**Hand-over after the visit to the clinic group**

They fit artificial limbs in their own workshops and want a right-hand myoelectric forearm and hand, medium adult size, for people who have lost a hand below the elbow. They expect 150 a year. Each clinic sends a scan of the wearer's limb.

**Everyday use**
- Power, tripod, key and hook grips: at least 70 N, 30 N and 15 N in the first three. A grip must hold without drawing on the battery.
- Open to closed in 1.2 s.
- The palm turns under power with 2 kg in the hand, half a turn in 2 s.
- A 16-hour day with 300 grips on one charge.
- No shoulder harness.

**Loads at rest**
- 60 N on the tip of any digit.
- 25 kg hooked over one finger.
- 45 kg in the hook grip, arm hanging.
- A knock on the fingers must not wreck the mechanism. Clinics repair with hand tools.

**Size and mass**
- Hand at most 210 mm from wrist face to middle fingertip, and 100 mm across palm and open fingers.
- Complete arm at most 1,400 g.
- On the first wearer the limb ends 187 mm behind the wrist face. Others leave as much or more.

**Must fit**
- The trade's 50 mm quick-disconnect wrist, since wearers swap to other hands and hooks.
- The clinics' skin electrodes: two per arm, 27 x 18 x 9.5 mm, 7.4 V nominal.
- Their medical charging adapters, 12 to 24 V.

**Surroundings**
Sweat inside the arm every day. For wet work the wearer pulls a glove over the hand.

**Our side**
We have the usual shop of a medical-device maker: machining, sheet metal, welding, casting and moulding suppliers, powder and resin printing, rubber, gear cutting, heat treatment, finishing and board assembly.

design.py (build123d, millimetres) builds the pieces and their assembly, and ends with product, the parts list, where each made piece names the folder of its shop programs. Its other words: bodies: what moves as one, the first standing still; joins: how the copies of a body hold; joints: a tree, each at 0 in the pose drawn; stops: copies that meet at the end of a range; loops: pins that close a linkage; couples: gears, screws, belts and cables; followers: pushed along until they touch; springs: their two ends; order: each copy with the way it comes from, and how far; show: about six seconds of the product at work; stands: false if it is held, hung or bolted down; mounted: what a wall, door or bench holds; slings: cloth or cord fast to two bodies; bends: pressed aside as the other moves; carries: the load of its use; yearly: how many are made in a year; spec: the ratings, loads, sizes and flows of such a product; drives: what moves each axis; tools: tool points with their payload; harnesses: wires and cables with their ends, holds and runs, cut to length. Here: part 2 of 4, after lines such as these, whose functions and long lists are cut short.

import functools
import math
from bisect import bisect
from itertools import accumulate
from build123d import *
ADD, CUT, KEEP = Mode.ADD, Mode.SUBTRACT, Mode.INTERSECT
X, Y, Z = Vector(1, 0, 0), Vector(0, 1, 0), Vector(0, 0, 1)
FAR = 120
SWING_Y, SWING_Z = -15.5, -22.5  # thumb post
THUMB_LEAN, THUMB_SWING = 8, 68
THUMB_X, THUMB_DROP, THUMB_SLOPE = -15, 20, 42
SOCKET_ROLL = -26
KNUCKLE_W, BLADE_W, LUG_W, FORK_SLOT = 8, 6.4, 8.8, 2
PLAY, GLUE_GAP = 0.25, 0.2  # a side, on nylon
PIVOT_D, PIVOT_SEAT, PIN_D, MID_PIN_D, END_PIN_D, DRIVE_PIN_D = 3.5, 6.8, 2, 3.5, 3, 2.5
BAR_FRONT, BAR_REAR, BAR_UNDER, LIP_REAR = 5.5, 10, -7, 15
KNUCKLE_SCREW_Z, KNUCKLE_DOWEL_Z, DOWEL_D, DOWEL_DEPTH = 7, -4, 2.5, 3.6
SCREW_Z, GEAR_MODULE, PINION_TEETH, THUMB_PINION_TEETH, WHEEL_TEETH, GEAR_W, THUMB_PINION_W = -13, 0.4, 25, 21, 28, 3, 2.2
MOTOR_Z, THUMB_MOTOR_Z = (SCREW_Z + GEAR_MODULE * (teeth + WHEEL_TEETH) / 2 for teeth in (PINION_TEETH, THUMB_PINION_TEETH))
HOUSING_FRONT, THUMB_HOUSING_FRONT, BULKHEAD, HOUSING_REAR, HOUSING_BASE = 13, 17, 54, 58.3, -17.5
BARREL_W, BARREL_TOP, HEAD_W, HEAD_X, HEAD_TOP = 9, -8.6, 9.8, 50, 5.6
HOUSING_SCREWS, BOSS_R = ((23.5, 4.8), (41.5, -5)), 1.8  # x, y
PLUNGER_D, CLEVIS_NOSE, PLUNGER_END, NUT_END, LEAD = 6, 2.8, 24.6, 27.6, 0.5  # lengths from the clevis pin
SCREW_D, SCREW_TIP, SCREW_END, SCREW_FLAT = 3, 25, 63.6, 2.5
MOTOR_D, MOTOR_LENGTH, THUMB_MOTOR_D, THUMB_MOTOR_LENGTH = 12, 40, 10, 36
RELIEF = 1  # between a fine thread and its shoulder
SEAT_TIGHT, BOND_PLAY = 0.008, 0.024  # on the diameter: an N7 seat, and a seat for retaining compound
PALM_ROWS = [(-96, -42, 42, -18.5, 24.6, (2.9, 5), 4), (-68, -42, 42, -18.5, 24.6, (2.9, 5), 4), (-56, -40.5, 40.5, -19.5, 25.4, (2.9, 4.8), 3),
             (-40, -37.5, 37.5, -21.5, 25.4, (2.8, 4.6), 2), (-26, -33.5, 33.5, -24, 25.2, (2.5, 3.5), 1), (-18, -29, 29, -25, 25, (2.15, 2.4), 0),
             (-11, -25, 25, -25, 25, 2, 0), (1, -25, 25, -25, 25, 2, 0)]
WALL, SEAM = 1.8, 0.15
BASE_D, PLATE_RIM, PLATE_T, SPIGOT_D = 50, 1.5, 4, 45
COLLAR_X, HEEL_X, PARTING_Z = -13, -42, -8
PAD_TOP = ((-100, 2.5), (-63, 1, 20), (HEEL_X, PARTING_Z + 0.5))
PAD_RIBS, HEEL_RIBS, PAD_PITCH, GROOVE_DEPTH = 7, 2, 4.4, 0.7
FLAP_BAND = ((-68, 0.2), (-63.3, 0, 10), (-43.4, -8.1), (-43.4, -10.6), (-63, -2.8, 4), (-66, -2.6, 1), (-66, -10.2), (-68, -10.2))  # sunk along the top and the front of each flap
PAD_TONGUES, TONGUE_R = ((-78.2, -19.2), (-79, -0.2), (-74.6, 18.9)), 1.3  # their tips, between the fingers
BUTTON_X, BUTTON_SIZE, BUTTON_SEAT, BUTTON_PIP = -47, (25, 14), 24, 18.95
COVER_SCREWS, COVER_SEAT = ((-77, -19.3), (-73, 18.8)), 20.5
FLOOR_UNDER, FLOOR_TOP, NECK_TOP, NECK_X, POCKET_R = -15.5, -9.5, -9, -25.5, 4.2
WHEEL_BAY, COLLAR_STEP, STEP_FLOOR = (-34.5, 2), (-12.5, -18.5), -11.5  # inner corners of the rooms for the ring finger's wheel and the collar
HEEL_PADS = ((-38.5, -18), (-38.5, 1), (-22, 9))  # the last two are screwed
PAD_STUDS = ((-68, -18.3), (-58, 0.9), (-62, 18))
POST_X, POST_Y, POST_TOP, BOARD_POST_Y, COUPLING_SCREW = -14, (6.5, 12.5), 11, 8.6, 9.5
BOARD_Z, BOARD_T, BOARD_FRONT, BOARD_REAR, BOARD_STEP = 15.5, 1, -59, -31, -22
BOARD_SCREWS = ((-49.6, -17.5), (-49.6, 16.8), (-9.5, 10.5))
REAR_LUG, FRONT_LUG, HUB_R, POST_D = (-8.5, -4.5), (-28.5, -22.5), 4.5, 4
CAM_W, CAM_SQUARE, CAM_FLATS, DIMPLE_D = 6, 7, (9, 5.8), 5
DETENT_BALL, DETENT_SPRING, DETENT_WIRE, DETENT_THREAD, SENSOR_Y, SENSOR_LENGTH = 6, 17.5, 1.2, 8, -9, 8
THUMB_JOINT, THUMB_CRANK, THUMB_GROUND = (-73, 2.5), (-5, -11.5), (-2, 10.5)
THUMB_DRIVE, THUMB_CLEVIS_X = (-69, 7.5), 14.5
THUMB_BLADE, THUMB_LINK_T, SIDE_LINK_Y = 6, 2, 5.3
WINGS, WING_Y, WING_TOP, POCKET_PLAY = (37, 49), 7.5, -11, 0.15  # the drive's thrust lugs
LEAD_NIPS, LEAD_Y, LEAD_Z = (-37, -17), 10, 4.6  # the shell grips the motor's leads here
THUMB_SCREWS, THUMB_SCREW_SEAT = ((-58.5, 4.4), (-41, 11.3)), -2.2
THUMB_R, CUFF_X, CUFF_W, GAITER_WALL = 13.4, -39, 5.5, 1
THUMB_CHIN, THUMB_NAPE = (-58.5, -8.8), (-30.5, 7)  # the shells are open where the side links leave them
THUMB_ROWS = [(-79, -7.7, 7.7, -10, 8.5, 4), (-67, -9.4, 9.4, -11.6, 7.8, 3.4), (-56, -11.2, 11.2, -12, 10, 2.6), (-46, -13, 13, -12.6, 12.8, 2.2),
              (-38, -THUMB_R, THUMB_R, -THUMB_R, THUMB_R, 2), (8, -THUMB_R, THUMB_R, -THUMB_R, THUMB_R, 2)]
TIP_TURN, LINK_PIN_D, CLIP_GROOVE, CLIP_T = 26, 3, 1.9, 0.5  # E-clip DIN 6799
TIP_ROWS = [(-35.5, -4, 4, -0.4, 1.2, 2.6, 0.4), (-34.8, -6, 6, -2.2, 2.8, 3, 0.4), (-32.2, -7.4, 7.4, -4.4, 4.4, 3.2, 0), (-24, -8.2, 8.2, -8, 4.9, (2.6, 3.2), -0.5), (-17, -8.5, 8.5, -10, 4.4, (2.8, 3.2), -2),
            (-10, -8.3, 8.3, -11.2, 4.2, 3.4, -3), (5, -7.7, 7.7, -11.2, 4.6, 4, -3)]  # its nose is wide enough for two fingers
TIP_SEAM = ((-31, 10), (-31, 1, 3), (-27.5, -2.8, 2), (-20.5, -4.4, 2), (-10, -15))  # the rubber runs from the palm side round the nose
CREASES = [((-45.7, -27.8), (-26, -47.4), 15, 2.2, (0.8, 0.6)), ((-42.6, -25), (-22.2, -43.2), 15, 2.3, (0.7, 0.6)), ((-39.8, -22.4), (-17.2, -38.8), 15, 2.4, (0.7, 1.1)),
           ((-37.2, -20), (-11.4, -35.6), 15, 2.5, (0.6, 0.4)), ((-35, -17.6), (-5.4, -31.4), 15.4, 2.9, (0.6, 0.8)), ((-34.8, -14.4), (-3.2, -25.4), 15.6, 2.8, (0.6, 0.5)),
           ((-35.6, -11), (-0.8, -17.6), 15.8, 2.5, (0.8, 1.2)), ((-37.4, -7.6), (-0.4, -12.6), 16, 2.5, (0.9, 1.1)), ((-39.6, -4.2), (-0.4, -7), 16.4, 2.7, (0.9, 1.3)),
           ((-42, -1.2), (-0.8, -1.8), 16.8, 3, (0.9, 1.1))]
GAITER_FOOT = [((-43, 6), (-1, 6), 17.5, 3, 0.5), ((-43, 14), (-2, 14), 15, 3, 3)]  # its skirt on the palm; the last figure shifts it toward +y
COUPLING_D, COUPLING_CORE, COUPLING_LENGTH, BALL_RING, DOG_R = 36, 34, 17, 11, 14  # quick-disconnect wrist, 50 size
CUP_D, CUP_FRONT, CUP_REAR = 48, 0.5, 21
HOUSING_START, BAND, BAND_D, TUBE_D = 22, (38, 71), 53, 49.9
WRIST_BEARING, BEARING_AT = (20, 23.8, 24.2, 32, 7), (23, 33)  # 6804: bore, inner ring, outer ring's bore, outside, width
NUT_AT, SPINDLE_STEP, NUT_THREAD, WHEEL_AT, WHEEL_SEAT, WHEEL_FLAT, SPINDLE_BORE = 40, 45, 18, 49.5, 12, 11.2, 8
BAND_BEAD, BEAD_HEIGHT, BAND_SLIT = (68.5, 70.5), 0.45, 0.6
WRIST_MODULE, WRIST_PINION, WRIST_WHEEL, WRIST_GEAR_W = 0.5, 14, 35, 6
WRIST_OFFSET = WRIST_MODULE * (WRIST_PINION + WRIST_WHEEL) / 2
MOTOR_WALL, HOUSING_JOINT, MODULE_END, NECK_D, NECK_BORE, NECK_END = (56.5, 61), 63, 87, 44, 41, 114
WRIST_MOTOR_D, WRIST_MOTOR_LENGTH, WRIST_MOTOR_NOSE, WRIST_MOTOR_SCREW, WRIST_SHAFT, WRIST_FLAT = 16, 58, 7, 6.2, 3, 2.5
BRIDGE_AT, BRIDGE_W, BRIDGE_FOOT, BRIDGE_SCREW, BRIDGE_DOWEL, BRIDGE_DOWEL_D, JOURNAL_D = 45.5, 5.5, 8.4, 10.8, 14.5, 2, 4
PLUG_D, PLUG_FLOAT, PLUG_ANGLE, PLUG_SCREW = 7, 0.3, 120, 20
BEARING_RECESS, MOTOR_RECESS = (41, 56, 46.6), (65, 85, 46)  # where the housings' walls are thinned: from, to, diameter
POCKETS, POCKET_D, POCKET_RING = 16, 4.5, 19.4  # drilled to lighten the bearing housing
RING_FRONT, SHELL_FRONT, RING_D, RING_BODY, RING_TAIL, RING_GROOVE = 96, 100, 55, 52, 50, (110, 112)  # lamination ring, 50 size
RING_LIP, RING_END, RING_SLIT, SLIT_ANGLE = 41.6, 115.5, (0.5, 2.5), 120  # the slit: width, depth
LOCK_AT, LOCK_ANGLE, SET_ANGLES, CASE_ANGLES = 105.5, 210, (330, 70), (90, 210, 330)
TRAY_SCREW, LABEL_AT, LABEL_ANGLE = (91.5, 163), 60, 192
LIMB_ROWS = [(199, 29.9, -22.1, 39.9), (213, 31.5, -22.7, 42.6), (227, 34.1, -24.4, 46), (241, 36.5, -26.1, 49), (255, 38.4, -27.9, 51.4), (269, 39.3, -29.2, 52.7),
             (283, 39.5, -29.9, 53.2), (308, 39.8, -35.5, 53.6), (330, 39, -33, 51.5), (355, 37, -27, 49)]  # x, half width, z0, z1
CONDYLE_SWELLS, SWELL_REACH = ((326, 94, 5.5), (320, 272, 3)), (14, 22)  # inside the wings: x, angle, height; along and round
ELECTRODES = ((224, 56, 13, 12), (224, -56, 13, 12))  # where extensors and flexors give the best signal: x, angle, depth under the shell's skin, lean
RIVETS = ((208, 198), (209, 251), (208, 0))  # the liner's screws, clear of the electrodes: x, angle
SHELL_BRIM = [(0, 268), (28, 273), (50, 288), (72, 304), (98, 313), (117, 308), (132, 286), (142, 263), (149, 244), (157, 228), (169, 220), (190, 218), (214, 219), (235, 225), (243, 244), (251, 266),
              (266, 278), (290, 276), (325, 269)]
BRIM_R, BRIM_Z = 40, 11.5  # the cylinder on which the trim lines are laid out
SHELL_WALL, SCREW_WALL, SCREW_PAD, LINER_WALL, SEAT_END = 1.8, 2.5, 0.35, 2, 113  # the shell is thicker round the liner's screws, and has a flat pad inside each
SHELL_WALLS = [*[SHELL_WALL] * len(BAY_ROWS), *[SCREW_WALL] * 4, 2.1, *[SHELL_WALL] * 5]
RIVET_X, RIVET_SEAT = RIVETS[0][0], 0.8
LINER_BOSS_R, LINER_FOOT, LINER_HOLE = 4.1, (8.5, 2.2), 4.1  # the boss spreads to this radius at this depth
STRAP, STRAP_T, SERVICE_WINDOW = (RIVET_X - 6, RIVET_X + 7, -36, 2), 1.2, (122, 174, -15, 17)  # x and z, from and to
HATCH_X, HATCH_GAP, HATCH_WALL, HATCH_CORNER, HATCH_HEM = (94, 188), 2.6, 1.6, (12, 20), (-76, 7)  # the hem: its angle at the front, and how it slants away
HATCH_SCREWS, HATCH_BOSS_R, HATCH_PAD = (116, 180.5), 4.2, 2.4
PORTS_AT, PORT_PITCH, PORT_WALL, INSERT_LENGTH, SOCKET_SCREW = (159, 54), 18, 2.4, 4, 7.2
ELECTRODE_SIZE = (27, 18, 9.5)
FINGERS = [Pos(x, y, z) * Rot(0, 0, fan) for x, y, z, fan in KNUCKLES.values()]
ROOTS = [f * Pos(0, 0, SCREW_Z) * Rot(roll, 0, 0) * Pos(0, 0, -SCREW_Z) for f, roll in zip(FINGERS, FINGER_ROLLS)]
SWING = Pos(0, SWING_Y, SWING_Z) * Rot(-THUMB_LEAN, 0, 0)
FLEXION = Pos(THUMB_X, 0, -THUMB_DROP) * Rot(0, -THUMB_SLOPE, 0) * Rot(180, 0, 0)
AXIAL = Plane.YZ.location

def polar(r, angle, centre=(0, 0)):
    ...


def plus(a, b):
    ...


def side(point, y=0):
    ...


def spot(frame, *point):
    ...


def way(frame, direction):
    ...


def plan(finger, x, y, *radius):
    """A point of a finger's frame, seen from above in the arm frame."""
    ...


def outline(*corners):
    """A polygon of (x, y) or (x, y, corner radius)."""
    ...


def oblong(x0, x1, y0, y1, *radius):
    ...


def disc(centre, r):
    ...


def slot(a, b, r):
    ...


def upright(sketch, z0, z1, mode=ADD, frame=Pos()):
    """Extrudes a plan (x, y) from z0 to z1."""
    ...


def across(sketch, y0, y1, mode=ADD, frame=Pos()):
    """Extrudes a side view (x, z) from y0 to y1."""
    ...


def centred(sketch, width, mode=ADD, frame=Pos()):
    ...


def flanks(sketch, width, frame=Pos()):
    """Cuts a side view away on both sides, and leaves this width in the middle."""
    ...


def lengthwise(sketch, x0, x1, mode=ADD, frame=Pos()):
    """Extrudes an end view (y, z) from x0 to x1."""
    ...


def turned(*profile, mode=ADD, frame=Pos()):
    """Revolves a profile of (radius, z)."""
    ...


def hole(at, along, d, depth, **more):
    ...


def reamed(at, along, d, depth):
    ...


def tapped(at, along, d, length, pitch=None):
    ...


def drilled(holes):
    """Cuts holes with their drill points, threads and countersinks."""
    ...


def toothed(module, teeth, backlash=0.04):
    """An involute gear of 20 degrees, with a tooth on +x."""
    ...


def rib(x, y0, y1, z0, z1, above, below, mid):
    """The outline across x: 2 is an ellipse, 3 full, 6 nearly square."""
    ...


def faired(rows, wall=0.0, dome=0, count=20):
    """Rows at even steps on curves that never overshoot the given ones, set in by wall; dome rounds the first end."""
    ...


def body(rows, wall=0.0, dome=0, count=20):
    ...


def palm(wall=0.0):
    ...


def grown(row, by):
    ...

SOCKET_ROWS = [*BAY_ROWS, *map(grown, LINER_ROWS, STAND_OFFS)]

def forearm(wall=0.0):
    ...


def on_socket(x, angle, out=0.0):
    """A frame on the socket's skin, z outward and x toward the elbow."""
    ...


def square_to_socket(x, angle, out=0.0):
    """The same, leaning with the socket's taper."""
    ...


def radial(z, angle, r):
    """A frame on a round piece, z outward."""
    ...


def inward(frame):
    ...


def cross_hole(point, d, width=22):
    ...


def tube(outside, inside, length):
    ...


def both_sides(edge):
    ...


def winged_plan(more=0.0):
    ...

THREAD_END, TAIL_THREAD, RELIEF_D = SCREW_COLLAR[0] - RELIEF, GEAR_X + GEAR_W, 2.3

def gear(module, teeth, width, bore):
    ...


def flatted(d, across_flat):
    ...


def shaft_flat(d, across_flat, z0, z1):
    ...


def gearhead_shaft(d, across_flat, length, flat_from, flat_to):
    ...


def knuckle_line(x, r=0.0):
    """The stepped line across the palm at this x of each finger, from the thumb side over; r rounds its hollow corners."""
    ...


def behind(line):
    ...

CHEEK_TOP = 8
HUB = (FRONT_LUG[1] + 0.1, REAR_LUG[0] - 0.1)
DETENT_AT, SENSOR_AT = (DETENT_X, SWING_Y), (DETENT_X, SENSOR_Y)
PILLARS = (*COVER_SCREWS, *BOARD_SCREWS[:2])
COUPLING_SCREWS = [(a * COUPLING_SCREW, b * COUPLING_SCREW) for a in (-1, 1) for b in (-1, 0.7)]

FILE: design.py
CHASSIS_HOLES = [
    *(hole(spot(f, BAR_FRONT, 0, KNUCKLE_SCREW_Z), way(f, X), 3.1, 5) for f in ROOTS),
    *(reamed(spot(f, BAR_FRONT, 0, KNUCKLE_DOWEL_Z), way(f, X), DOWEL_D + 0.03, 5) for f in ROOTS),
    *(hole((*plan(k, x, y), FLOOR_UNDER), Z, 2.2, 10, countersink=4.6) for k in range(4) for x, y in HOUSING_SCREWS),
    *(hole((*p, FLOOR_UNDER), Z, 3, 6.5) for p in PAD_STUDS),
    *(tapped((*p, FLOOR_TOP), -Z, 2.5, 7) for p in PILLARS),
    *(tapped((-PLATE_T, y, z), -X, 3, 11 if z > 0 else 9) for y, z in COUPLING_SCREWS),
    *(tapped((*p, FLOOR_UNDER), Z, 2, 7) for p in HEEL_PADS[1:]),
    tapped((*BOARD_SCREWS[2], BOARD_Z), -Z, 2, 4.8),
    reamed((REAR_LUG[1], SWING_Y, SWING_Z), -X, POST_D, 25),
    tapped((*DETENT_AT, NECK_TOP), -Z, DETENT_THREAD, 7.5, 0.5),
    hole((*SENSOR_AT, NECK_TOP), -Z, 3.1, 8.5),
    hole((POST_X + 4, -POST_Y[1], 0), Y, 4, 7),  # for the tie of the thumb's leads
]


def make_chassis():
    rear_line = knuckle_line(BAR_REAR, POCKET_R)
    cheek = lambda k, s: [plan(k, LIP_REAR, s * 18), plan(k, LIP_REAR, s * 9), plan(k, BAR_REAR, s * 4.4, POCKET_R)]
    with BuildPart() as chassis:
        upright(outline(*knuckle_line(BAR_FRONT, POCKET_R), plan(3, LIP_REAR, 18), plan(3, LIP_REAR, 7.4, POCKET_R), plan(3, 29, 7.4, 4), plan(3, 40, 4.5, 5), plan(3, 57.5, 4, 1), plan(3, 57.5, -5.6, POCKET_R),
                        (-17, POST_Y[1], POCKET_R), (-PLATE_T, POST_Y[1]), (-PLATE_T, SWING_Y - HUB_R), (-8.5, SWING_Y - HUB_R), (-13, -14.5, POCKET_R), (-16.6, -21.2, 1), (-23, -21.2, 1),
                        plan(0, 63.4, 5.4, POCKET_R), plan(0, 55, 5.4, POCKET_R), plan(0, 55, -2.2, 1),
                        plan(0, 44, -7.4, 4), plan(0, 37.5, -7.4, 4), plan(0, 29, -4.5, 5), plan(0, LIP_REAR, -4.5, POCKET_R), plan(0, LIP_REAR, -18)), FLOOR_UNDER, 30)
        # the drives' beds behind the knuckle bar
        upright(behind(rear_line), CHEEK_TOP, 30, CUT)
        floor = behind([*cheek(0, -1), *rear_line[1:-1], *cheek(3, 1)[::-1]])
        upright(floor, NECK_TOP, 30, CUT)
        upright(floor & oblong(-FAR, NECK_X, -FAR, FAR), FLOOR_TOP, 30, CUT)
        upright(oblong(WHEEL_BAY[0], NECK_X, WHEEL_BAY[1], 50, POCKET_R), STEP_FLOOR, 30, CUT)
        upright(oblong(COLLAR_STEP[0], 0, -50, COLLAR_STEP[1]), STEP_FLOOR, 30, CUT)
        for k, s, end in ((0, -1, 64), (3, 1, 90)):
            upright(outline(*cheek(k, s), plan(k, BAR_REAR, -s * 7.2, POCKET_R), plan(k, end, -s * 7.2, POCKET_R), plan(k, end + 12, s * 18)), FINGERS[k].position.Z + HOUSING_BASE, 30, CUT)
        upright(oblong(21, 57, -6.6, 7, 2), HOUSING_BASE - 3, HOUSING_BASE, frame=FINGERS[1])
        # bays in which the fingers close
        for finger, (y0, y1) in zip(FINGERS, ((-30, 7.8), (-7.8, 7.8), (-7.8, 7.8), (-7.8, 30))):
            upright(oblong(-10, HOUSING_FRONT, y0, y1, 3.2), -40, BAR_UNDER, CUT, finger)
        extrude(Face(rib(*faired(PALM_ROWS)[0])), FAR, dir=X, mode=KEEP)
        # wrist posts, over which a driver reaches the knuckle screws, and thumb lugs
        for y0, y1 in (POST_Y, (-POST_Y[1], -POST_Y[0])):
            upright(oblong(POST_X, -PLATE_T, y0, y1), NECK_TOP, POST_TOP)
        upright(oblong(POST_X, -PLATE_T, BOARD_POST_Y, POST_Y[1]), POST_TOP, BOARD_Z)
        upright(oblong(*REAR_LUG, SWING_Y - HUB_R, SWING_Y + HUB_R), SWING_Z - 4, FLOOR_UNDER)
        upright(oblong(*FRONT_LUG, SWING_Y - 3.5, SWING_Y + HUB_R), SWING_Z - 4, FLOOR_UNDER)
        drilled(CHASSIS_HOLES)
    return chassis.part


PILLAR_HEX = BOARD_Z - FLOOR_TOP - 3
PILLAR_THREAD = tapped((0, 0, BOARD_Z - FLOOR_TOP), -Z, 2, 6)


def make_pillar():
    with BuildPart() as pillar:
        turned((0, -4.2), (0.95, -4.2), (1.25, -3.9), (1.25, -1.2), (0.95, -1.2), (0.95, 0), (2, 0), (2, BOARD_Z - FLOOR_TOP), (0, BOARD_Z - FLOOR_TOP))
        upright(disc((0, 0), 3) - outline(*(polar(2.02, 60 * k) for k in range(6))), PILLAR_HEX, FAR, CUT)  # 3.5 across flats
        drilled([PILLAR_THREAD])
    return pillar.part


def pad_zone():
    """Side view of what the rubber pad covers: the palm, and a flap up each side."""
    return outline(*PAD_TOP, (HEEL_X, -40), (PAD_TOP[0][0], -40))


def heel_zone(more=0.0):
    return outline((HEEL_X - more, PARTING_Z + more), (-36, PARTING_Z - 3 + more, 10), (0, PARTING_Z + 3 + more), (0, -40), (HEEL_X - more, -40))


def button_plan(more=0.0):
    (length, width), x = BUTTON_SIZE, BUTTON_X
    return oblong(x - length / 2 - more, x + length / 2 + more, -width / 2 - more, width / 2 + more, width / 2 - 1 + more)


def thumb_opening():
    upright(outline((-3.8, -23, 1), (-3.8, -8, 1), (-16, -3.5, 3), (-36, -3.5, 3), (-36, -22, 2), (-26, -26, 4), (-12, -26, 4)), -40, -11.5, CUT)


def make_back_cover():
    with BuildPart() as cover:
        add(palm())
        with BuildPart(mode=CUT):
            add(palm(WALL))
            for p in COVER_SCREWS:
                upright(disc(p, 3.1), BOARD_Z, 30, CUT)
            upright(button_plan(1.5), BUTTON_SEAT - 1.2, 30, CUT)
        upright(outline(*knuckle_line(BAR_REAR + 2 * SEAM, POCKET_R), (COLLAR_X - SEAM, 50), (COLLAR_X - SEAM, -50)), -40, 40, KEEP)
        for k, s in ((0, -1), (3, 1)):
            upright(oblong(0, LIP_REAR + SEAM, 0, s * 20), -40, CHEEK_TOP + SEAM - FINGERS[k].position.Z, CUT, FINGERS[k])
        centred(pad_zone(), FAR, CUT)
        centred(heel_zone(SEAM), FAR, CUT)
        upright(button_plan(0.3), BUTTON_SEAT, 30, CUT)
        upright(disc((BUTTON_X, 0), 5), 20, 30, CUT)
        for p in COVER_SCREWS:
            upright(disc(p, 1.15), 0, 30, CUT)
            upright(disc(p, 2.1), COVER_SEAT, 30, CUT)
    return cover.part


def make_heel_cover():
    with BuildPart() as cover:
        add(palm())
        with BuildPart(mode=CUT):
            add(palm(WALL))
            for p in HEEL_PADS:
                upright(disc(p, 3.2), -40, FLOOR_UNDER, CUT)
        centred(heel_zone(), FAR, KEEP)
        upright(oblong(COLLAR_X - SEAM, 10, -50, 50), -40, 40, CUT)
        thumb_opening()
        with BuildPart(mode=CUT):  # the pad's grooves go on beside the gaiter
            for k in range(1, HEEL_RIBS + 1):
                upright(slot((HEEL_X + k * PAD_PITCH - 1, 6 + 3 * k), (HEEL_X + k * PAD_PITCH + 2, 32 - 2 * k), 0.65), -40, -11)
            add(palm(GROOVE_DEPTH), mode=CUT)
        for k, bed in ((0, outline((35, 0), (HOUSING_REAR + 3, 0), (44.2, -7.7), (35, -7.7))), (3, oblong(35, HOUSING_REAR, 0, 4.9))):
            upright(bed, FLOOR_UNDER - FINGERS[k].position.Z - 0.1, -10, CUT, FINGERS[k])
        for p in HEEL_PADS[1:]:
            upright(disc(p, 1.15), -40, FLOOR_UNDER, CUT)
            upright(disc(p, 2.1), -40, FLOOR_UNDER - 2, CUT)
    return cover.part


def make_hand_collar():
    with BuildPart() as collar:
        add(palm())
        upright(oblong(COLLAR_X, -PLATE_RIM, -50, 50), -40, 40, KEEP)
        lengthwise(disc((0, 0), SPIGOT_D / 2 + GLUE_GAP), -20, 0, CUT)
        thumb_opening()
    return collar.part


@functools.cache
def pad_skin():
    """The palm's outside with the pad's grip grooves."""
    with BuildPart() as skin:
        add(palm())
        with BuildPart(mode=CUT):
            for k in range(PAD_RIBS):
                x, bow = HEEL_X - 3.5 - k * PAD_PITCH, k / (PAD_RIBS - 1)
                line = [(x + bow, -31), (x - 1, -12, 60), (x + 0.5 + 4 * bow, 31)]
                upright(outline(*line, *((p[0] + 1.3, *p[1:]) for p in line[::-1])), -40, -11)
            centred(outline(*FLAP_BAND), FAR)
            add(palm(GROOVE_DEPTH), mode=CUT)
    return skin.part


@functools.cache
def pad_room():
    with BuildPart() as room:
        add(palm(WALL))
        upright(oblong(-FAR, 10, -50, 50), -40, FLOOR_UNDER, CUT)
        for k, bed in ((0, outline((0, 0), (HOUSING_REAR + 3, 0), (44, -7.6), (0, -7.6))), (3, outline((0, 0), (52, 0), (52, 7.6), (LIP_REAR + 0.1, 7.6, POCKET_R), (LIP_REAR + 0.1, 13), (0, 13)))):
            upright(bed, FLOOR_UNDER - FINGERS[k].position.Z, -10, frame=FINGERS[k])
    return room.part


def pad_plan():
    return behind([plan(0, LIP_REAR + SEAM, -18), plan(0, LIP_REAR + SEAM, 2, 20), plan(1, LIP_REAR + SEAM, 0, 20), plan(2, LIP_REAR + SEAM, 2, 20), plan(3, LIP_REAR + SEAM, -3, 20), plan(3, LIP_REAR + SEAM, 18)])


@functools.cache
def pad_reach():
    with BuildPart() as reach:
        centred(pad_zone(), FAR)
        upright(pad_plan(), -50, 20, KEEP)
        for tip in PAD_TONGUES:
            upright(slot(tip, plus(tip, (6, 0)), TONGUE_R), -40, FLOOR_UNDER)
    return reach.part


def pad_studs():
    """Short cones that locate the pad while it is bonded."""
    with BuildPart() as stud:
        turned((0, FLOOR_UNDER - 0.5), (1.45, FLOOR_UNDER - 0.5), (1.45, FLOOR_UNDER), (1.2, FLOOR_UNDER + 2.5, 0.5), (0, FLOOR_UNDER + 2.5))
    return [Pos(*p) * stud.part for p in PAD_STUDS]


def make_palm_pad():
    with BuildPart() as pad:
        add(pad_skin())
        add(pad_reach(), mode=KEEP)
        add(pad_room(), mode=CUT)
        add(pad_studs())
    return pad.part


def make_button():
    with BuildPart() as button:
        upright(button_plan(), BUTTON_SEAT, 30)
        add(palm(), mode=KEEP)
        turned((0, BUTTON_PIP), (1.2, BUTTON_PIP), (1.8, BUTTON_SEAT), (0, BUTTON_SEAT), frame=Pos(BUTTON_X, 0, 0))
    return button.part


PLATE_HOLES = [hole((*p, 0), -Z, 3.2, 5) for p in COUPLING_SCREWS]


def make_wrist_plate():
    r, spigot = BASE_D / 2, SPIGOT_D / 2
    with BuildPart() as plate:
        turned((5, 0), (r - 0.3, 0), (r, -0.3), (r, -PLATE_RIM), (spigot, -PLATE_RIM), (spigot, 0.4 - PLATE_T), (spigot - 0.4, -PLATE_T), (5, -PLATE_T))
        drilled(PLATE_HOLES)
    return plate.part


MAIN_BOARD = [(BOARD_FRONT, -31), (-50, -31), (BOARD_REAR, -25), (BOARD_REAR, -7.2, 1), (BOARD_STEP, -7.2), (BOARD_STEP, 6, 1), (-6, 6), (-6, 13), (POST_X, 13, 2), (BOARD_REAR, 25), (-50, 31), (BOARD_FRONT, 31)]


def circuit_board(sketch, thickness, screws):
    with BuildPart() as board:
        upright(sketch, 0, thickness)
        with Locations(*screws):
            Hole(1.1)
    return board.part


def make_main_board():
    return circuit_board(outline(*MAIN_BOARD), BOARD_T, BOARD_SCREWS)


# ================================================================ thumb
GROUND_PIN = (spot(FLEXION, side(THUMB_GROUND)).X, spot(FLEXION, side(THUMB_GROUND)).Z)
STOP_GAP = FLOOR_UNDER - SWING_Z
BRACKET_HOLES = [reamed((HUB[1], 0, 0), -X, POST_D + 0.05, 15), cross_hole((THUMB_X, -THUMB_DROP), POST_D + 0.05, 8), cross_hole(GROUND_PIN, LINK_PIN_D, 14)]

CAM_FACES = [radial(CAM_W / 2, 90 + THUMB_LEAN + turn, STOP_GAP) for turn in (0, THUMB_SWING)]
MAGNET_SEAT = CAM_FACES[0] * Pos(0, SENSOR_Y - SWING_Y)
CAM_HOLES = [hole(*inward(MAGNET_SEAT), 3.1, 2.1), *(hole(*inward(face), 2, 2, countersink=DIMPLE_D) for face in CAM_FACES)]


def square(side_length, *radius):
    return oblong(-side_length / 2, side_length / 2, -side_length / 2, side_length / 2, *radius)


def make_thumb_bracket():
    """Swings on the thumb post, and carries the detent cam on a square."""
    (x, z), shoulder = GROUND_PIN, HUB[0] + CAM_W
    with BuildPart() as bracket:
        lengthwise(outline((HUB_R, HUB_R, 4.4), (-HUB_R, HUB_R, 4.4), (-HUB_R, -HUB_R), (HUB_R, -HUB_R)), shoulder, HUB[1])
        lengthwise(square(CAM_SQUARE - 0.04, 1.4), HUB[0], shoulder)
        centred(outline((HUB[1], -3), (shoulder, -3), (shoulder, -11, 4), (THUMB_X - 4.6, 4 - THUMB_DROP, 4), (THUMB_X - 4.6, -THUMB_DROP - 2.4, 4.5), (x + 0.7, z - 3.4, 2.3), (x + 3.6, z - 0.6, 2.6),
                        (HUB[1], -THUMB_DROP, 5)), THUMB_BLADE)
        centred(disc(GROUND_PIN, 2.4), 2 * (SIDE_LINK_Y - 0.1))
        drilled(BRACKET_HOLES)
    return bracket.part


def make_detent_cam():
    """Hardened and greased. Its two flats meet the chassis at the ends of the swing, where 80 N hold the ball in a 90 degree cone: 1 N m, or 13 to 20 N at the thumb's pad."""
    opposed, aside = (tuple(spot(face, 0, reach, 0))[:2] for face, reach in zip(CAM_FACES, (CAM_FLATS[0], -CAM_FLATS[1])))
    crown = polar(STOP_GAP / math.cos(math.radians(THUMB_SWING / 2)), 90 + THUMB_LEAN + THUMB_SWING / 2)
    with BuildPart() as cam:
        upright(outline((*opposed, 0.5), (*crown, STOP_GAP), (*aside, 0.5), (-5, -5.5, 2), (5.5, -5.5, 2), (8.8, 3, 3)), 0, CAM_W)
        upright(square(CAM_SQUARE, 1), 0, CAM_W, CUT)
        drilled(CAM_HOLES)
    return cam.part


BALL_Z = FLOOR_UNDER + DETENT_BALL / math.sqrt(2) - DIMPLE_D / 2
SPRING_Z = BALL_Z + math.sqrt((DETENT_BALL / 2) ** 2 - (DETENT_BALL / 2 - DETENT_WIRE) ** 2)
DETENT_MOUTH, DETENT_FLOOR, DETENT_BORE = FLOOR_UNDER + 0.2, SPRING_Z + DETENT_SPRING, DETENT_BALL + 0.1
DETENT_TOP = DETENT_FLOOR + 2.2


def make_detent_housing():
    """Screws into the chassis over the cam, and holds ball and spring."""
    r = DETENT_THREAD / 2
    with BuildPart() as housing:
        turned((DETENT_BORE / 2, DETENT_MOUTH), (r - 0.35, DETENT_MOUTH), (r, DETENT_MOUTH + 0.35), (r, NECK_TOP - RELIEF), (r - 0.32, NECK_TOP - RELIEF), (r - 0.32, NECK_TOP), (r + 0.5, NECK_TOP), (r + 0.5, DETENT_TOP),
               (0, DETENT_TOP), (0, DETENT_FLOOR), (DETENT_BORE / 2, DETENT_FLOOR))
        upright(oblong(-0.5, 0.5, -5, 5), DETENT_TOP - 1, DETENT_TOP, CUT)  # for the driver
    return housing.part


DRIVE_IN_THUMB = Pos(side(THUMB_DRIVE))
ROOT_W = 16
SHELL_HOLES = [cross_hole((0, 0), POST_D), cross_hole(THUMB_JOINT, PIVOT_D)]


@functools.cache
def thumb_body():
    (x, z), root = THUMB_JOINT, oblong(-12, 10, -20, 20)
    with BuildPart() as thumb:
        add(body(THUMB_ROWS))
        centred(outline((5, 5, 4.9), (-7, 5), (-9, THUMB_NAPE[1]), THUMB_NAPE, (THUMB_NAPE[0] - 1, 15), (x + 12, 15), (x + 8, z + 6.4), (x - 4.2, z + 3.6, 4), (x - 4.2, z - 3.4, 4), (x + 5, z - 6, 5),
                        (x + 8, THUMB_CHIN[1] + 1.4, 6), THUMB_CHIN, (THUMB_CHIN[0] + 1, -15), (-13, -15), (-6, -9), (-4, -5), (5, -5, 4.9)), FAR, KEEP)
        flanks(root, ROOT_W)
        centred(oblong(x - 10, x + 6.5, -20, 20), LUG_W + 2 * PLAY, CUT)
        centred(oblong(x + 6, x + 12, z + 3, 20), 3, CUT)
        flanks(disc(THUMB_JOINT, 2.8), 2 * PIVOT_SEAT)
        with BuildPart(mode=CUT):  # the seam beside the cuff
            centred(oblong(CUFF_X - 3.6, CUFF_X - 3, -20, 2), FAR)
            add(body(THUMB_ROWS, 0.4), mode=CUT)
        # rooms for the bracket, the drive, the three links and the leads
        centred(oblong(-7.5, 10, -20, 20), THUMB_BLADE + 2 * PLAY, CUT)
        upright(winged_plan(POCKET_PLAY), HOUSING_BASE - POCKET_PLAY, WING_TOP + POCKET_PLAY, CUT, DRIVE_IN_THUMB)
        centred(oblong(THUMB_HOUSING_FRONT - 0.3, HOUSING_REAR + POCKET_PLAY, SCREW_Z, THUMB_MOTOR_Z), BARREL_W + 2 * POCKET_PLAY, CUT, DRIVE_IN_THUMB)
        lengthwise(oblong(-5.3, 5.3, BARREL_TOP, THUMB_MOTOR_Z + 5.3, 2), BULKHEAD - THUMB_MOTOR_LENGTH - 1, HOUSING_REAR + POCKET_PLAY, CUT, DRIVE_IN_THUMB)
        centred(oblong(HEAD_X - 3, HOUSING_REAR + POCKET_PLAY, SCREW_Z, THUMB_MOTOR_Z + HEAD_TOP + POCKET_PLAY), HEAD_W + 2 * POCKET_PLAY, CUT, DRIVE_IN_THUMB)
        for centre, r, end in ((SCREW_Z, 6.6, TAIL_THREAD), (THUMB_MOTOR_Z, 5.2, TAIL_THREAD), (SCREW_Z, 3.7, SCREW_END)):
            lengthwise(disc((0, centre), r), HOUSING_REAR, end + 0.6, CUT, DRIVE_IN_THUMB)
        centred(outline((-50, -2), (x + 6, -3.5), (x + 6, -10.4), (-50, -9)), PLUNGER_D + 0.6, CUT)
        channel = outline((0, 14), (x - 3, -1.9), (x, -12.8), (0, 5.6))
        centred(channel, 2 * (SIDE_LINK_Y + THUMB_LINK_T + 0.35), CUT)
        centred(channel & root, FAR, CUT)
        for x0, x1, r, floor in ((-49.5, LEAD_NIPS[0] - 4, 1.6, LEAD_Y + 0.2), (LEAD_NIPS[0] - 3, -10, 0.95, LEAD_Y + 1)):
            across(slot((x0, LEAD_Z), (x1, LEAD_Z), r), 0, floor, CUT)
        drilled(SHELL_HOLES)
    return thumb.part


def make_outer_thumb_shell():
    with BuildPart() as shell:
        add(thumb_body())
        across(oblong(-FAR, FAR, -30, 30), 0, 30, KEEP)
        with BuildPart(mode=CUT):  # grip grooves, where the wearer pushes the thumb across
            for k in range(4):
                across(slot((-41.5 - 4 * k, 4 + 0.4 * k), (-44.5 - 3.6 * k, 10.4 - 0.8 * k), 1.1), 2, 20)
            add(body(THUMB_ROWS, GROOVE_DEPTH), mode=CUT)
        for p in THUMB_SCREWS:
            across(disc(p, 0.6), 0, 4.9, CUT)
    return shell.part


def make_inner_thumb_shell():
    with BuildPart() as shell:
        add(thumb_body())
        across(oblong(-FAR, FAR, -30, 30), -30, 0, KEEP)
        for p in THUMB_SCREWS:
            across(disc(p, 0.9), -30, 0, CUT)
            across(disc(p, 1.65), -30, THUMB_SCREW_SEAT, CUT)
        across(Pos(*THUMB_SCREWS[1]) * oblong(-1.4, 1.4, -3.7, 0), -5.3, THUMB_SCREW_SEAT, CUT)  # this counterbore opens into the motor's room
    return shell.part


TIP = Rot(0, -TIP_TURN, 0)
TIP_HOLES = [cross_hole((0, 0), PIVOT_D + 0.05), cross_hole(THUMB_CRANK, LINK_PIN_D)]


@functools.cache
def tip_body():
    return body(TIP_ROWS, count=36)


def tip_pad_zone():
    return outline(*TIP_SEAM, (-50, TIP_SEAM[-1][1]), (-50, TIP_SEAM[0][1]))


def make_thumb_tip():
    with BuildPart() as tip:
        add(TIP * tip_body())
        centred(tip_pad_zone(), FAR, CUT, TIP)
        centred(outline((-50, 10), (0, 10), (0, 4), (4, 4, 3.9), (4, -3, 3.5), (-2, -6, 2), (-1.5, -17), (-50, -40)), FAR, KEEP)
        flanks(outline((-6, 12), (-4.8, -4, 3), (-4, -8.5), (10, -12), (10, 12)), LUG_W)
        flanks(slot(THUMB_CRANK, plus(THUMB_CRANK, (10, 0)), 3.6), 2 * (SIDE_LINK_Y - PLAY))
        flanks(outline(plus(THUMB_CRANK, (-2, 2)), (8, 4), (8, -25), plus(THUMB_CRANK, (-2, -2))), 2 * (SIDE_LINK_Y - PLAY))
        centred(outline(plus(THUMB_CRANK, (-3, 1.6)), (6, -1), (6, -25), plus(THUMB_CRANK, (-3, -10))), THUMB_LINK_T + 2 * PLAY, CUT)
        for p in ((-24.6, 0.2), (-9, 1.6)):
            flanks(disc(p, 1.2), 10, TIP)
        drilled(TIP_HOLES)
    return tip.part


def make_thumb_pad():
    with BuildPart() as pad:
        add(tip_body())
        centred(tip_pad_zone(), FAR, KEEP)
    return pad.part


LINK_PIN_Y = SIDE_LINK_Y + THUMB_LINK_T + 0.1
LINK_PIN_R, LINK_PIN_LENGTH, LINK_PIN_GROOVE = LINK_PIN_D / 2 - 0.02, 2 * LINK_PIN_Y + 1.3, (2 * LINK_PIN_Y, 2 * LINK_PIN_Y + CLIP_T + 0.05)


def make_link_pin():
    r, end, (a, b) = LINK_PIN_R, LINK_PIN_LENGTH, LINK_PIN_GROOVE
    with BuildPart() as pin:
        turned((0, -0.6), (1.9, -0.6), (1.9, 0), (r, 0), (r, a), (CLIP_GROOVE / 2, a), (CLIP_GROOVE / 2, b), (r, b), (r, end - 0.2), (r - 0.2, end), (0, end))
    return pin.part


def cuff_ring(x, r):
    crotch, back = (spot(FLEXION, x, 0, z) for z in (-r, r))
    return (crotch.X, crotch.Z), (back.X, back.Z), r, 2


def gaiter_ring(crotch, back, half, fullness, shift=0.0, swell=(0, 0), wall=0.0):
    """A section square to the thumb's middle plane."""
    span = side(back) - side(crotch)
    wide, low, high = half + sum(swell) / 2 - wall, wall - swell[0], span.length + swell[1] - wall
    return Plane(side(crotch), Y.cross(span), span) * rib(0, shift - wide, shift + wide, low, high, fullness, fullness, (low + high) / 2)


@functools.cache
def gaiter(wall=0.0):
    """Rounded folds from crease to crease, or with wall the room inside them, which runs past both ends."""
    r = THUMB_R + GAITER_WALL + 0.2
    last = cuff_ring(CUFF_X + CUFF_W, r)
    bands = [[gaiter_ring(*cuff_ring(CUFF_X - wall, r), wall=wall), gaiter_ring(*cuff_ring(CUFF_X + CUFF_W / 2, r + (-0.16 if wall else 0.35)), wall=wall), gaiter_ring(*last, wall=wall)]]
    for *crease, swell in CREASES:
        middle = [*([(u + v) / 2 for u, v in zip(a, b)] for a, b in zip(last[:2], crease)), *((a + b) / 2 for a, b in zip(last[2:], crease[2:]))]
        bands.append([bands[-1][-1], gaiter_ring(*middle, swell=swell, wall=wall), gaiter_ring(*crease, wall=1.15 * wall)])
        last = crease
    hem, (crotch, back, *top) = GAITER_FOOT
    bands.append([bands[-1][-1], gaiter_ring(*hem, wall=1.3 * wall), gaiter_ring(plus(crotch, (0, wall / 4)), plus(back, (0, wall / 4)), *top, wall=1.3 * wall)])
    return SWING * Solid(Shell([*(face for band in bands for face in Shell.make_loft(band).faces()), Face(bands[0][0]), Face(bands[-1][-1])]))


def make_thumb_gaiter():
    """One soft bellows: its cuff is bonded round the thumb and its skirt to the palm."""
    with BuildPart() as bellows:
        add(gaiter())
        add(gaiter(GAITER_WALL), mode=CUT)
        add(palm(), mode=CUT)
    return bellows.part


def make_detent_spring():
    return tube(DETENT_BALL, DETENT_BALL - 2 * DETENT_WIRE, DETENT_SPRING)


# ================================================================ wrist
CUP_FLOOR = COUPLING_LENGTH + 0.1
CUP_HOLES = [hole((*polar(DOG_R, 30 * k - SOCKET_ROLL), CUP_FLOOR), Z, 3.1, 2) for k in range(12)]
NUT_HOLES = [hole((*polar(11.3, a), SPINDLE_STEP - 0.3), -Z, 2, 2.5) for a in (0, 180)]
WALL_MIDDLE = sum(MOTOR_WALL) / 2
CASE_SEATS = [radial(WALL_MIDDLE, a, TUBE_D / 2) for a in CASE_ANGLES]
PLUG_SEAT = radial(WALL_MIDDLE, PLUG_ANGLE, NECK_D / 2)
BRIDGE_SCREWS, BRIDGE_DOWELS = ([(WRIST_OFFSET, s * y) for s in (-1, 1)] for y in (BRIDGE_SCREW, BRIDGE_DOWEL))
BEARING_HOUSING_HOLES = [hole(*inward(seat), 2.7, 5, countersink=6.1) for seat in CASE_SEATS]
POCKET_HOLES = [hole((*polar(POCKET_RING, 360 * k / POCKETS), NUT_AT + 0.5), -Z, POCKET_D, 15) for k in range(POCKETS)]
MOTOR_HOUSING_HOLES = [*(tapped(*inward(radial(WALL_MIDDLE, a, NECK_D / 2)), 2.5, 4.2) for a in CASE_ANGLES), reamed((WRIST_OFFSET, 0, MOTOR_WALL[0]), Z, WRIST_MOTOR_NOSE, 6),
                       *(hole((WRIST_OFFSET, s * WRIST_MOTOR_SCREW, MOTOR_WALL[0]), Z, 2.2, 6, countersink=4.6) for s in (-1, 1)),
                       *(tapped((*p, MOTOR_WALL[0]), Z, 2.5, 5.5) for p in BRIDGE_SCREWS), *(reamed((*p, MOTOR_WALL[0]), Z, BRIDGE_DOWEL_D, 5.5) for p in BRIDGE_DOWELS),
                       hole(*inward(PLUG_SEAT), 2.9, 12, countersink=6.1), tapped(*inward(PLUG_SEAT * Pos(0, 0, -12)), 2.5, 7.5),
                       hole(*inward(radial(LOCK_AT, LOCK_ANGLE, NECK_D / 2)), 3.2, 4, countersink=5.4), hole(*inward(radial(*TRAY_SCREW, NECK_D / 2)), 2.7, 4)]
RING_HOLES = [tapped(*inward(radial(LOCK_AT, a - SLIT_ANGLE, RING_BODY / 2)), 4, 6) for a in (LOCK_ANGLE, *SET_ANGLES)]


def make_coupling_cup():
    """Takes the hand's ball coupling in its groove and its dogs in a ring of holes; its stem is the wrist's spindle."""
    r, bore, seat, thread, stem, end = CUP_D / 2, COUPLING_D / 2 + 0.03, WRIST_BEARING[0] / 2 + 0.003, NUT_THREAD / 2, (WHEEL_SEAT - BOND_PLAY) / 2, WHEEL_AT + WRIST_GEAR_W
    with BuildPart() as cup:
        turned((bore + 0.8, CUP_FRONT), (r - 0.4, CUP_FRONT), (r, CUP_FRONT + 0.4), (r, CUP_REAR - 0.4), (r - 0.4, CUP_REAR), (11.5, CUP_REAR), (11.5, BEARING_AT[0]), (seat, BEARING_AT[0]),
               (seat, NUT_AT - 0.7), (seat - 0.4, NUT_AT - 0.3), (thread - 0.7, NUT_AT - 0.3), (thread - 0.7, NUT_AT + 1.2), (thread, NUT_AT + 1.2), (thread, SPINDLE_STEP - 0.6), (thread - 0.6, SPINDLE_STEP),
               (stem + 0.5, SPINDLE_STEP), (stem + 0.5, WHEEL_AT), (stem, WHEEL_AT), (stem, end - 0.5), (stem - 0.3, end), (SPINDLE_BORE / 2, end), (SPINDLE_BORE / 2, CUP_FLOOR), (bore, CUP_FLOOR),
               (bore, BALL_RING + 1.25), (bore + 0.6, BALL_RING + 1.25), (bore + 0.6, BALL_RING - 1.25), (bore, BALL_RING - 1.25), (bore, CUP_FRONT + 1.4))
        shaft_flat(WHEEL_SEAT, WHEEL_FLAT, WHEEL_AT, end)
        drilled(CUP_HOLES)
    return cup.part


def make_grip_collar():
    """A ring with five bars, by which the wearer holds the cup while the hand comes off."""
    bore = CUP_D / 2 + GLUE_GAP
    with BuildPart() as collar:
        turned((bore, CUP_FRONT), (26.5, CUP_FRONT, 0.5), (26.5, 3, 0.5), (25.8, 3), (25.8, CUP_REAR), (bore, CUP_REAR))
        for k in range(5):
            upright(outline((7.6, 0), polar(40, -36, (7.6, 0)), polar(40, 36, (7.6, 0))), 3, 30, CUT, Rot(0, 0, 72 * k + 5))
    return collar.part


def recess(start, end, d, bore):
    return [(bore / 2, end), (d / 2, end), (d / 2, start), (bore / 2, start)]


def make_bearing_housing():
    r, seat, start, inner = TUBE_D / 2, (WRIST_BEARING[3] - SEAT_TIGHT) / 2, HOUSING_START, BEARING_AT[0] + WRIST_BEARING[4]
    with BuildPart() as housing:
        turned((seat + 0.5, start), (25, start), (25.6, start + 0.6), (25.6, 29), (26.2, 29.6), (26.2, BAND[0]), (r, BAND[0]), (r, HOUSING_JOINT), (NECK_D / 2 + 0.4, HOUSING_JOINT), (NECK_D / 2, HOUSING_JOINT - 0.4),
               *recess(*BEARING_RECESS, NECK_D), (NECK_D / 2, NUT_AT + 0.5), (seat + 0.4, NUT_AT + 0.5), (seat, NUT_AT + 0.1), (seat, BEARING_AT[1]), (14.5, BEARING_AT[1]), (14.5, inner), (seat, inner), (seat, start + 0.5))
        drilled([*BEARING_HOUSING_HOLES, *POCKET_HOLES])
    return housing.part


def make_motor_housing():
    r, neck, eye, (front, rear) = TUBE_D / 2, NECK_D / 2 - 0.03, PLUG_D / 2 + PLUG_FLOAT, MOTOR_WALL
    groove = [(r, BAND_BEAD[0] - 0.2), (r - 0.5, BAND_BEAD[0] - 0.2), (r - 0.5, BAND_BEAD[1]), (r, BAND_BEAD[1])]
    with BuildPart() as housing:
        turned((eye, front), (neck - 0.4, front), (neck, front + 0.4), (neck, HOUSING_JOINT), (r, HOUSING_JOINT), *groove, (r, 79), (r - 0.4, 79.4), (r - 0.4, MODULE_END - 1), (r - 1.4, MODULE_END), (neck, MODULE_END),
               (neck, NECK_END - 0.5), (neck - 0.3, NECK_END), (NECK_BORE / 2 + 0.3, NECK_END), (NECK_BORE / 2, NECK_END - 0.4), *recess(*MOTOR_RECESS, NECK_BORE), (NECK_BORE / 2, rear), (eye, rear))
        drilled(MOTOR_HOUSING_HOLES)
    return housing.part


def make_spindle_nut():
    end = SPINDLE_STEP - 0.3
    with BuildPart() as nut:
        turned((NUT_THREAD / 2, NUT_AT), (11.5, NUT_AT), (11.5, NUT_AT + 0.8), (13.3, NUT_AT + 0.8), (13.3, end), (NUT_THREAD / 2, end))
        drilled(NUT_HOLES)
    return nut.part


def make_wrist_wheel():
    return gear(WRIST_MODULE, WRIST_WHEEL, WRIST_GEAR_W, flatted(WHEEL_SEAT, WHEEL_FLAT))


PINION_HUB, PINION_HUB_D = WHEEL_AT - BRIDGE_AT, JOURNAL_D - 0.03


def make_wrist_pinion():
    """Its ground hub runs, greased, in the bronze bridge, so that the gearhead's shaft is carried at both ends."""
    r = PINION_HUB_D / 2
    with BuildPart() as pinion:
        upright(toothed(WRIST_MODULE, WRIST_PINION), 0, WRIST_GEAR_W)
        turned((0, -PINION_HUB), (r - 0.3, -PINION_HUB), (r, 0.3 - PINION_HUB), (r, 0), (0, 0))
        upright(flatted(WRIST_SHAFT, WRIST_FLAT), -PINION_HUB, WRIST_GEAR_W, CUT)
    return pinion.part


BRIDGE_UNDER = WHEEL_AT - 0.4
BRIDGE_HOLES = [reamed((WRIST_OFFSET, 0, BRIDGE_UNDER), -Z, JOURNAL_D, 5), *(hole((*p, MOTOR_WALL[0]), -Z, 2.7, 12) for p in BRIDGE_SCREWS),
                *(reamed((*p, MOTOR_WALL[0]), -Z, BRIDGE_DOWEL_D + 0.02, 5) for p in BRIDGE_DOWELS)]


def make_pinion_bridge():
    """Its straight side passes the wheel's teeth when the two housings are joined."""
    near, far, end = WRIST_OFFSET - BRIDGE_W / 2, WRIST_OFFSET + BRIDGE_W / 2, BRIDGE_DOWEL + 2.2
    with BuildPart() as bridge:
        upright(both_sides([(far + 1.5, 2.5, 4), (far, 7, 5), (far, end, 2.5), (near, end, 2.5)]), BRIDGE_AT, MOTOR_WALL[0])
        upright(oblong(0, 30, -BRIDGE_FOOT, BRIDGE_FOOT), BRIDGE_UNDER, MOTOR_WALL[0], CUT)
        drilled(BRIDGE_HOLES)
    return bridge.part


def make_band():
    """Snaps over the screws between the two housings, and comes off when its slit is spread."""
    r, bore, (front, rear) = BAND_D / 2, TUBE_D / 2, BAND_BEAD
    with BuildPart() as band:
        turned((bore, BAND[0]), (r, BAND[0]), (r, BAND[1]), (bore, BAND[1]), (bore, rear), (bore - BEAD_HEIGHT, rear), (bore - BEAD_HEIGHT, front + 0.8), (bore, front))
        upright(oblong(0, BAND_D, -BAND_SLIT / 2, BAND_SLIT / 2), *BAND, CUT)
    return band.part


def make_bearing_spacer():
    return tube(23, WRIST_BEARING[0] + 0.1, BEARING_AT[1] - BEARING_AT[0] - WRIST_BEARING[4])


def make_label_plate():
    r = BAND_D / 2
    with BuildPart() as label:
        upright(oblong(-9, 9, -10, 10, 1), -3, 1.2)
        upright(oblong(-3, 8.4, -9.4, 9.4, 1.5), 1.2, 2.8)
        fillet(label.edges().group_by(Axis.Z)[-1], 0.8)
        lengthwise(disc((0, -r), r), -20, 20, CUT)
    return label.part


def make_lamination_ring():
    """The wrist's neck seats on the lip at its inner end, which takes all push on the hand."""
    r, inner, tail, bore, lip, (slit, depth) = RING_D / 2, RING_BODY / 2, RING_TAIL / 2, NECK_D / 2, RING_LIP / 2, RING_SLIT
    with BuildPart() as ring:
        turned((bore + 0.5, RING_FRONT), (r - 1.4, RING_FRONT), (r - 0.8, RING_FRONT + 0.6), (r - 0.8, RING_FRONT + 1.8), (r, RING_FRONT + 2.4), (r, SHELL_FRONT), (inner, SHELL_FRONT),
               (inner, RING_GROOVE[0]), *((tail - 0.8, z) for z in RING_GROOVE), (tail, RING_GROOVE[1]), (tail, RING_END - 0.5), (tail - 0.5, RING_END), (lip, RING_END), (lip, NECK_END),
               (bore, NECK_END), (bore, RING_FRONT + 0.5))
        upright(oblong(-RING_D, RING_D, -slit / 2, slit / 2), RING_FRONT, RING_FRONT + depth, CUT)
        drilled(RING_HOLES)
    return ring.part


CAGE_FLOOR, CAGE_CIRCLIP = COUPLING_LENGTH - 2, (32.8, 5, 6.5)  # the circlip keeps the core in the cage: bore, from, to


def make_ball_coupling():
    """The coupling's core, with the coaxial socket; it is bolted to the hand."""
    r, bore = COUPLING_CORE / 2, PLUG_D / 2 + 0.03
    with BuildPart() as core:
        turned((0, -5), (4.95, -5), (4.95, 0), (COUPLING_D / 2, 0), (COUPLING_D / 2, 3), (r, 3), (r, CAGE_FLOOR), (bore, CAGE_FLOOR), (bore, 3), (0, 3))
        upright(disc((0, 0), r + 1) - disc((0, 0), CAGE_CIRCLIP[0] / 2 - 0.02), CAGE_CIRCLIP[1] - 0.02, CAGE_CIRCLIP[2] + 0.02, CUT)
        for p in COUPLING_SCREWS:
            upright(disc(p, 1.6), 0, CAGE_FLOOR, CUT)
            upright(disc(p, 2.9), 4, CAGE_FLOOR, CUT)
    return core.part


def make_coupling_cage():
    """The coupling's outer part, whose balls and dogs stay in the cup. The core clicks round in it from 2.6 N m, and its cam lets the balls go after a full turn."""
    r, inner, end = COUPLING_D / 2, COUPLING_CORE / 2 + 0.02, COUPLING_LENGTH
    with BuildPart() as cage:
        turned((4, 3.02), (r, 3.02), (r, end - 1), (r - 1, end), (4, end))
        with Locations((0, 0, BALL_RING)), PolarLocations(r - 1.25, 12, 15):
            Sphere(1.75, rotation=(0, 0, 180))
        upright(disc((0, 0), inner), 0, CAGE_FLOOR + 0.02, CUT)
        upright(disc((0, 0), r - 0.5) - disc((0, 0), CAGE_CIRCLIP[0] / 2), *CAGE_CIRCLIP[1:])
        for k in range(4):
            upright(disc(polar(DOG_R, 90 * k), 1.5), end, end + 1.9)
        for p in COUPLING_SCREWS:
            upright(disc(p, 2.9), CAGE_FLOOR, end, CUT)
    return cage.part


PLUG_END = MOTOR_WALL[1] + 4.5


def make_coaxial_plug():
    """Floats in the motor wall and follows its socket; the tip of a screw stands loosely in its side and keeps it from turning and leaving."""
    r = PLUG_D / 2
    with BuildPart() as plug:
        turned((0, 4), (r - 0.7, 4), (r, 5), (r, PLUG_END), (0, PLUG_END))
        upright(disc((0, 0), 1.25 + PLUG_FLOAT / 2), -2.2, 1, CUT, radial(WALL_MIDDLE, PLUG_ANGLE, r))
    return plug.part


WRIST_MOTOR_THREADS = [tapped((0, s * WRIST_MOTOR_SCREW, 0), Z, 2, 4.5) for s in (-1, 1)]


def make_wrist_motor():
    r, nose = WRIST_MOTOR_D / 2, WRIST_MOTOR_NOSE / 2 - 0.01
    with BuildPart() as motor:
        turned((1.53, -3), (nose, -3), (nose, 0), (r, 0), (r, WRIST_MOTOR_LENGTH - 0.5), (r - 0.5, WRIST_MOTOR_LENGTH), (0, WRIST_MOTOR_LENGTH), (0, 4), (1.53, 4))
        drilled(WRIST_MOTOR_THREADS)
    return motor.part


def make_wrist_motor_shaft():
    return gearhead_shaft(WRIST_SHAFT, WRIST_FLAT, MOTOR_WALL[1] + 3.9 - WHEEL_AT + PINION_HUB, 0, PINION_HUB + WRIST_GEAR_W)


# ================================================================ socket
RIVET_SEATS = [square_to_socket(x, a, RIVET_SEAT) for x, a in RIVETS]

HATCH_INSERTS = [on_socket(x, 0, HATCH_GAP - 0.3) for x in HATCH_SCREWS]
HATCH_SEATS = [seat * Pos(0, 0, HATCH_PAD) for seat in HATCH_INSERTS]
PORTS = square_to_socket(*PORTS_AT, -0.45)
PORT_SEATS = [PORTS * Pos(s * PORT_PITCH / 2, 0, 0) for s in (-1, 1)]
ELECTRODE_SEATS = [on_socket(x, a, -depth) * Rot(0, -lean, 0) for x, a, depth, lean in ELECTRODES]
LINER_INSERTS = [seat * Pos(0, 0, -RIVET_SEAT - SCREW_WALL - SCREW_PAD) for seat in RIVET_SEATS]
SOCKET_HOLES = [hole(*inward(seat), d, 5) for seats, d in ((RIVET_SEATS, 4.3), (HATCH_INSERTS, 4), (PORT_SEATS, 8.2), ([AXIAL * radial(LOCK_AT, a, 29.5) for a in SET_ANGLES], 4.4)) for seat in seats]


def insert_holes(seats, d, depth=INSERT_LENGTH + 0.1):
    """Holes for brass heat-set inserts of thread d."""
    for seat in seats:
        upright(disc((0, 0), d / 2 + 0.5), -depth, 1, CUT, seat)


def hoop(points):
    return Wire([Edge.make_spline(points, periodic=True, parameters=list(range(len(points) + 1)))])


def trim_line(brim, count=80):
    """Points at even steps along a brim, on a cylinder about x."""
    line = Edge.make_spline([Vector(x, *polar(BRIM_R, angle)) for angle, x in brim], periodic=True)
    return [line @ (k / count) for k in range(count)]


def beyond(brim):
    """All that lies behind a brim; it cuts square through the wall."""
    end = LIMB_ROWS[-1][0]
    return Solid.make_loft([hoop([Vector(x or p.X, p.Y * f, BRIM_Z + p.Z * f) for p in trim_line(brim)]) for x, f in ((end + 5, 0.5), (None, 0.5), (None, 1.5), (end + 15, 1.5))], ruled=True)


def funnel(small, large, z0, z1, mode=ADD, frame=Pos()):
    """Lofts from one plan at z0 to another at z1: a flared opening."""
    loft([frame * Pos(0, 0, z0) * small, frame * Pos(0, 0, z1) * large], ruled=True, mode=mode)


@functools.cache
def shell_outside():
    with BuildPart() as outside:
        add(forearm())
        with BuildPart():  # strap between the two near screws
            add(forearm(-STRAP_T))
            across(oblong(*STRAP, 4), -60, 0, KEEP)
        for seat in RIVET_SEATS[:2]:
            turned((0, 0), (5.9, 0), (8, 1), (0, 1), mode=CUT, frame=seat)
        # seats of the third screw, the hatch, the jack and the switch
        turned((0, -1.6), (7, -1.6), (5.8, 0), (0, 0), frame=RIVET_SEATS[2])
        for seat in HATCH_INSERTS:
            turned((0, -3.6), (HATCH_BOSS_R + 0.3, -3.6), (HATCH_BOSS_R, 0), (0, 0), frame=seat)
        across(both_sides([(0, PORT_PITCH / 2 + 6), (2, PORT_PITCH / 2 + 12)]), -10, 10, CUT, PORTS * Rot(0, -90, 0))
        lengthwise(disc((0, 0), 60), 80, SHELL_FRONT, CUT)
    return outside.part


@functools.cache
def shell_room():
    """It widens all the way to the elbow; a flat runs along it for the nuts of jack and switch."""
    with BuildPart() as room:
        add(body([grown(row, -wall) for row, wall in zip(SOCKET_ROWS, SHELL_WALLS)]))
        for seat in LINER_INSERTS:
            turned((0, 0), (LINER_BOSS_R + 0.2, 0), (LINER_BOSS_R + 2.2, 1), (0, 1), mode=CUT, frame=seat)
        across(outline((-60, -PORT_WALL), (PORT_PITCH, -PORT_WALL), (PORT_PITCH + 12, 2), (-60, 2)), -20, 20, CUT, PORTS)
        lengthwise(disc((0, 0), 60), 80, SEAT_END, CUT)
    return room.part


def ring_seat():
    front, tail, step = RING_BODY / 2 + GLUE_GAP, RING_TAIL / 2 + GLUE_GAP, RING_GROOVE[0] + 0.4
    with BuildPart() as seat:
        turned((0, SHELL_FRONT), (front + 0.5, SHELL_FRONT), (front, SHELL_FRONT + 0.5), (front, step), (tail, step), (tail, SEAT_END), (0, SEAT_END), frame=AXIAL)
    return seat.part


def shell_windows():
    """The slot of the locking screw, and the service window under the hatch."""
    x0, x1, z0, z1 = SERVICE_WINDOW
    low, high = (polar(SOCKET_ROWS[1][2], LOCK_ANGLE - turn)[1] for turn in (0, 30))
    with BuildPart() as windows:
        funnel(slot((LOCK_AT, low), (LOCK_AT, high), 3.1), slot((LOCK_AT, low), (LOCK_AT, high), 3.7), 15, 35, frame=Plane.XZ.location)
        funnel(oblong(x0, x1, z0, z1, 5), oblong(x0 - 1, x1 + 1, z0 - 1, z1 + 1, 6), -15, -55, frame=Plane.XZ.location)
    return windows.part


def make_socket_shell():
    with BuildPart() as shell:
        add(shell_outside())
        for hollow in (shell_room(), ring_seat(), beyond(SHELL_BRIM), shell_windows()):
            add(hollow, mode=CUT)
        drilled(SOCKET_HOLES)
    return shell.part


def electrode_plan(more=0.0):
    length, width, _ = ELECTRODE_SIZE
    return oblong(-length / 2 - more, length / 2 + more, -width / 2 - more, width / 2 + more, 3 + more)


def condyle_swell(x, out):
    """How far the liner's inside stands in at this place."""
    (along, around), total = SWELL_REACH, 0
    for at, angle, height in CONDYLE_SWELLS:
        off = math.hypot((x - at) / along, (out - Vector(0, *polar(1, angle))).length * BRIM_R / around)
        total += height * math.cos(math.pi / 2 * min(off, 1)) ** 2
    return total
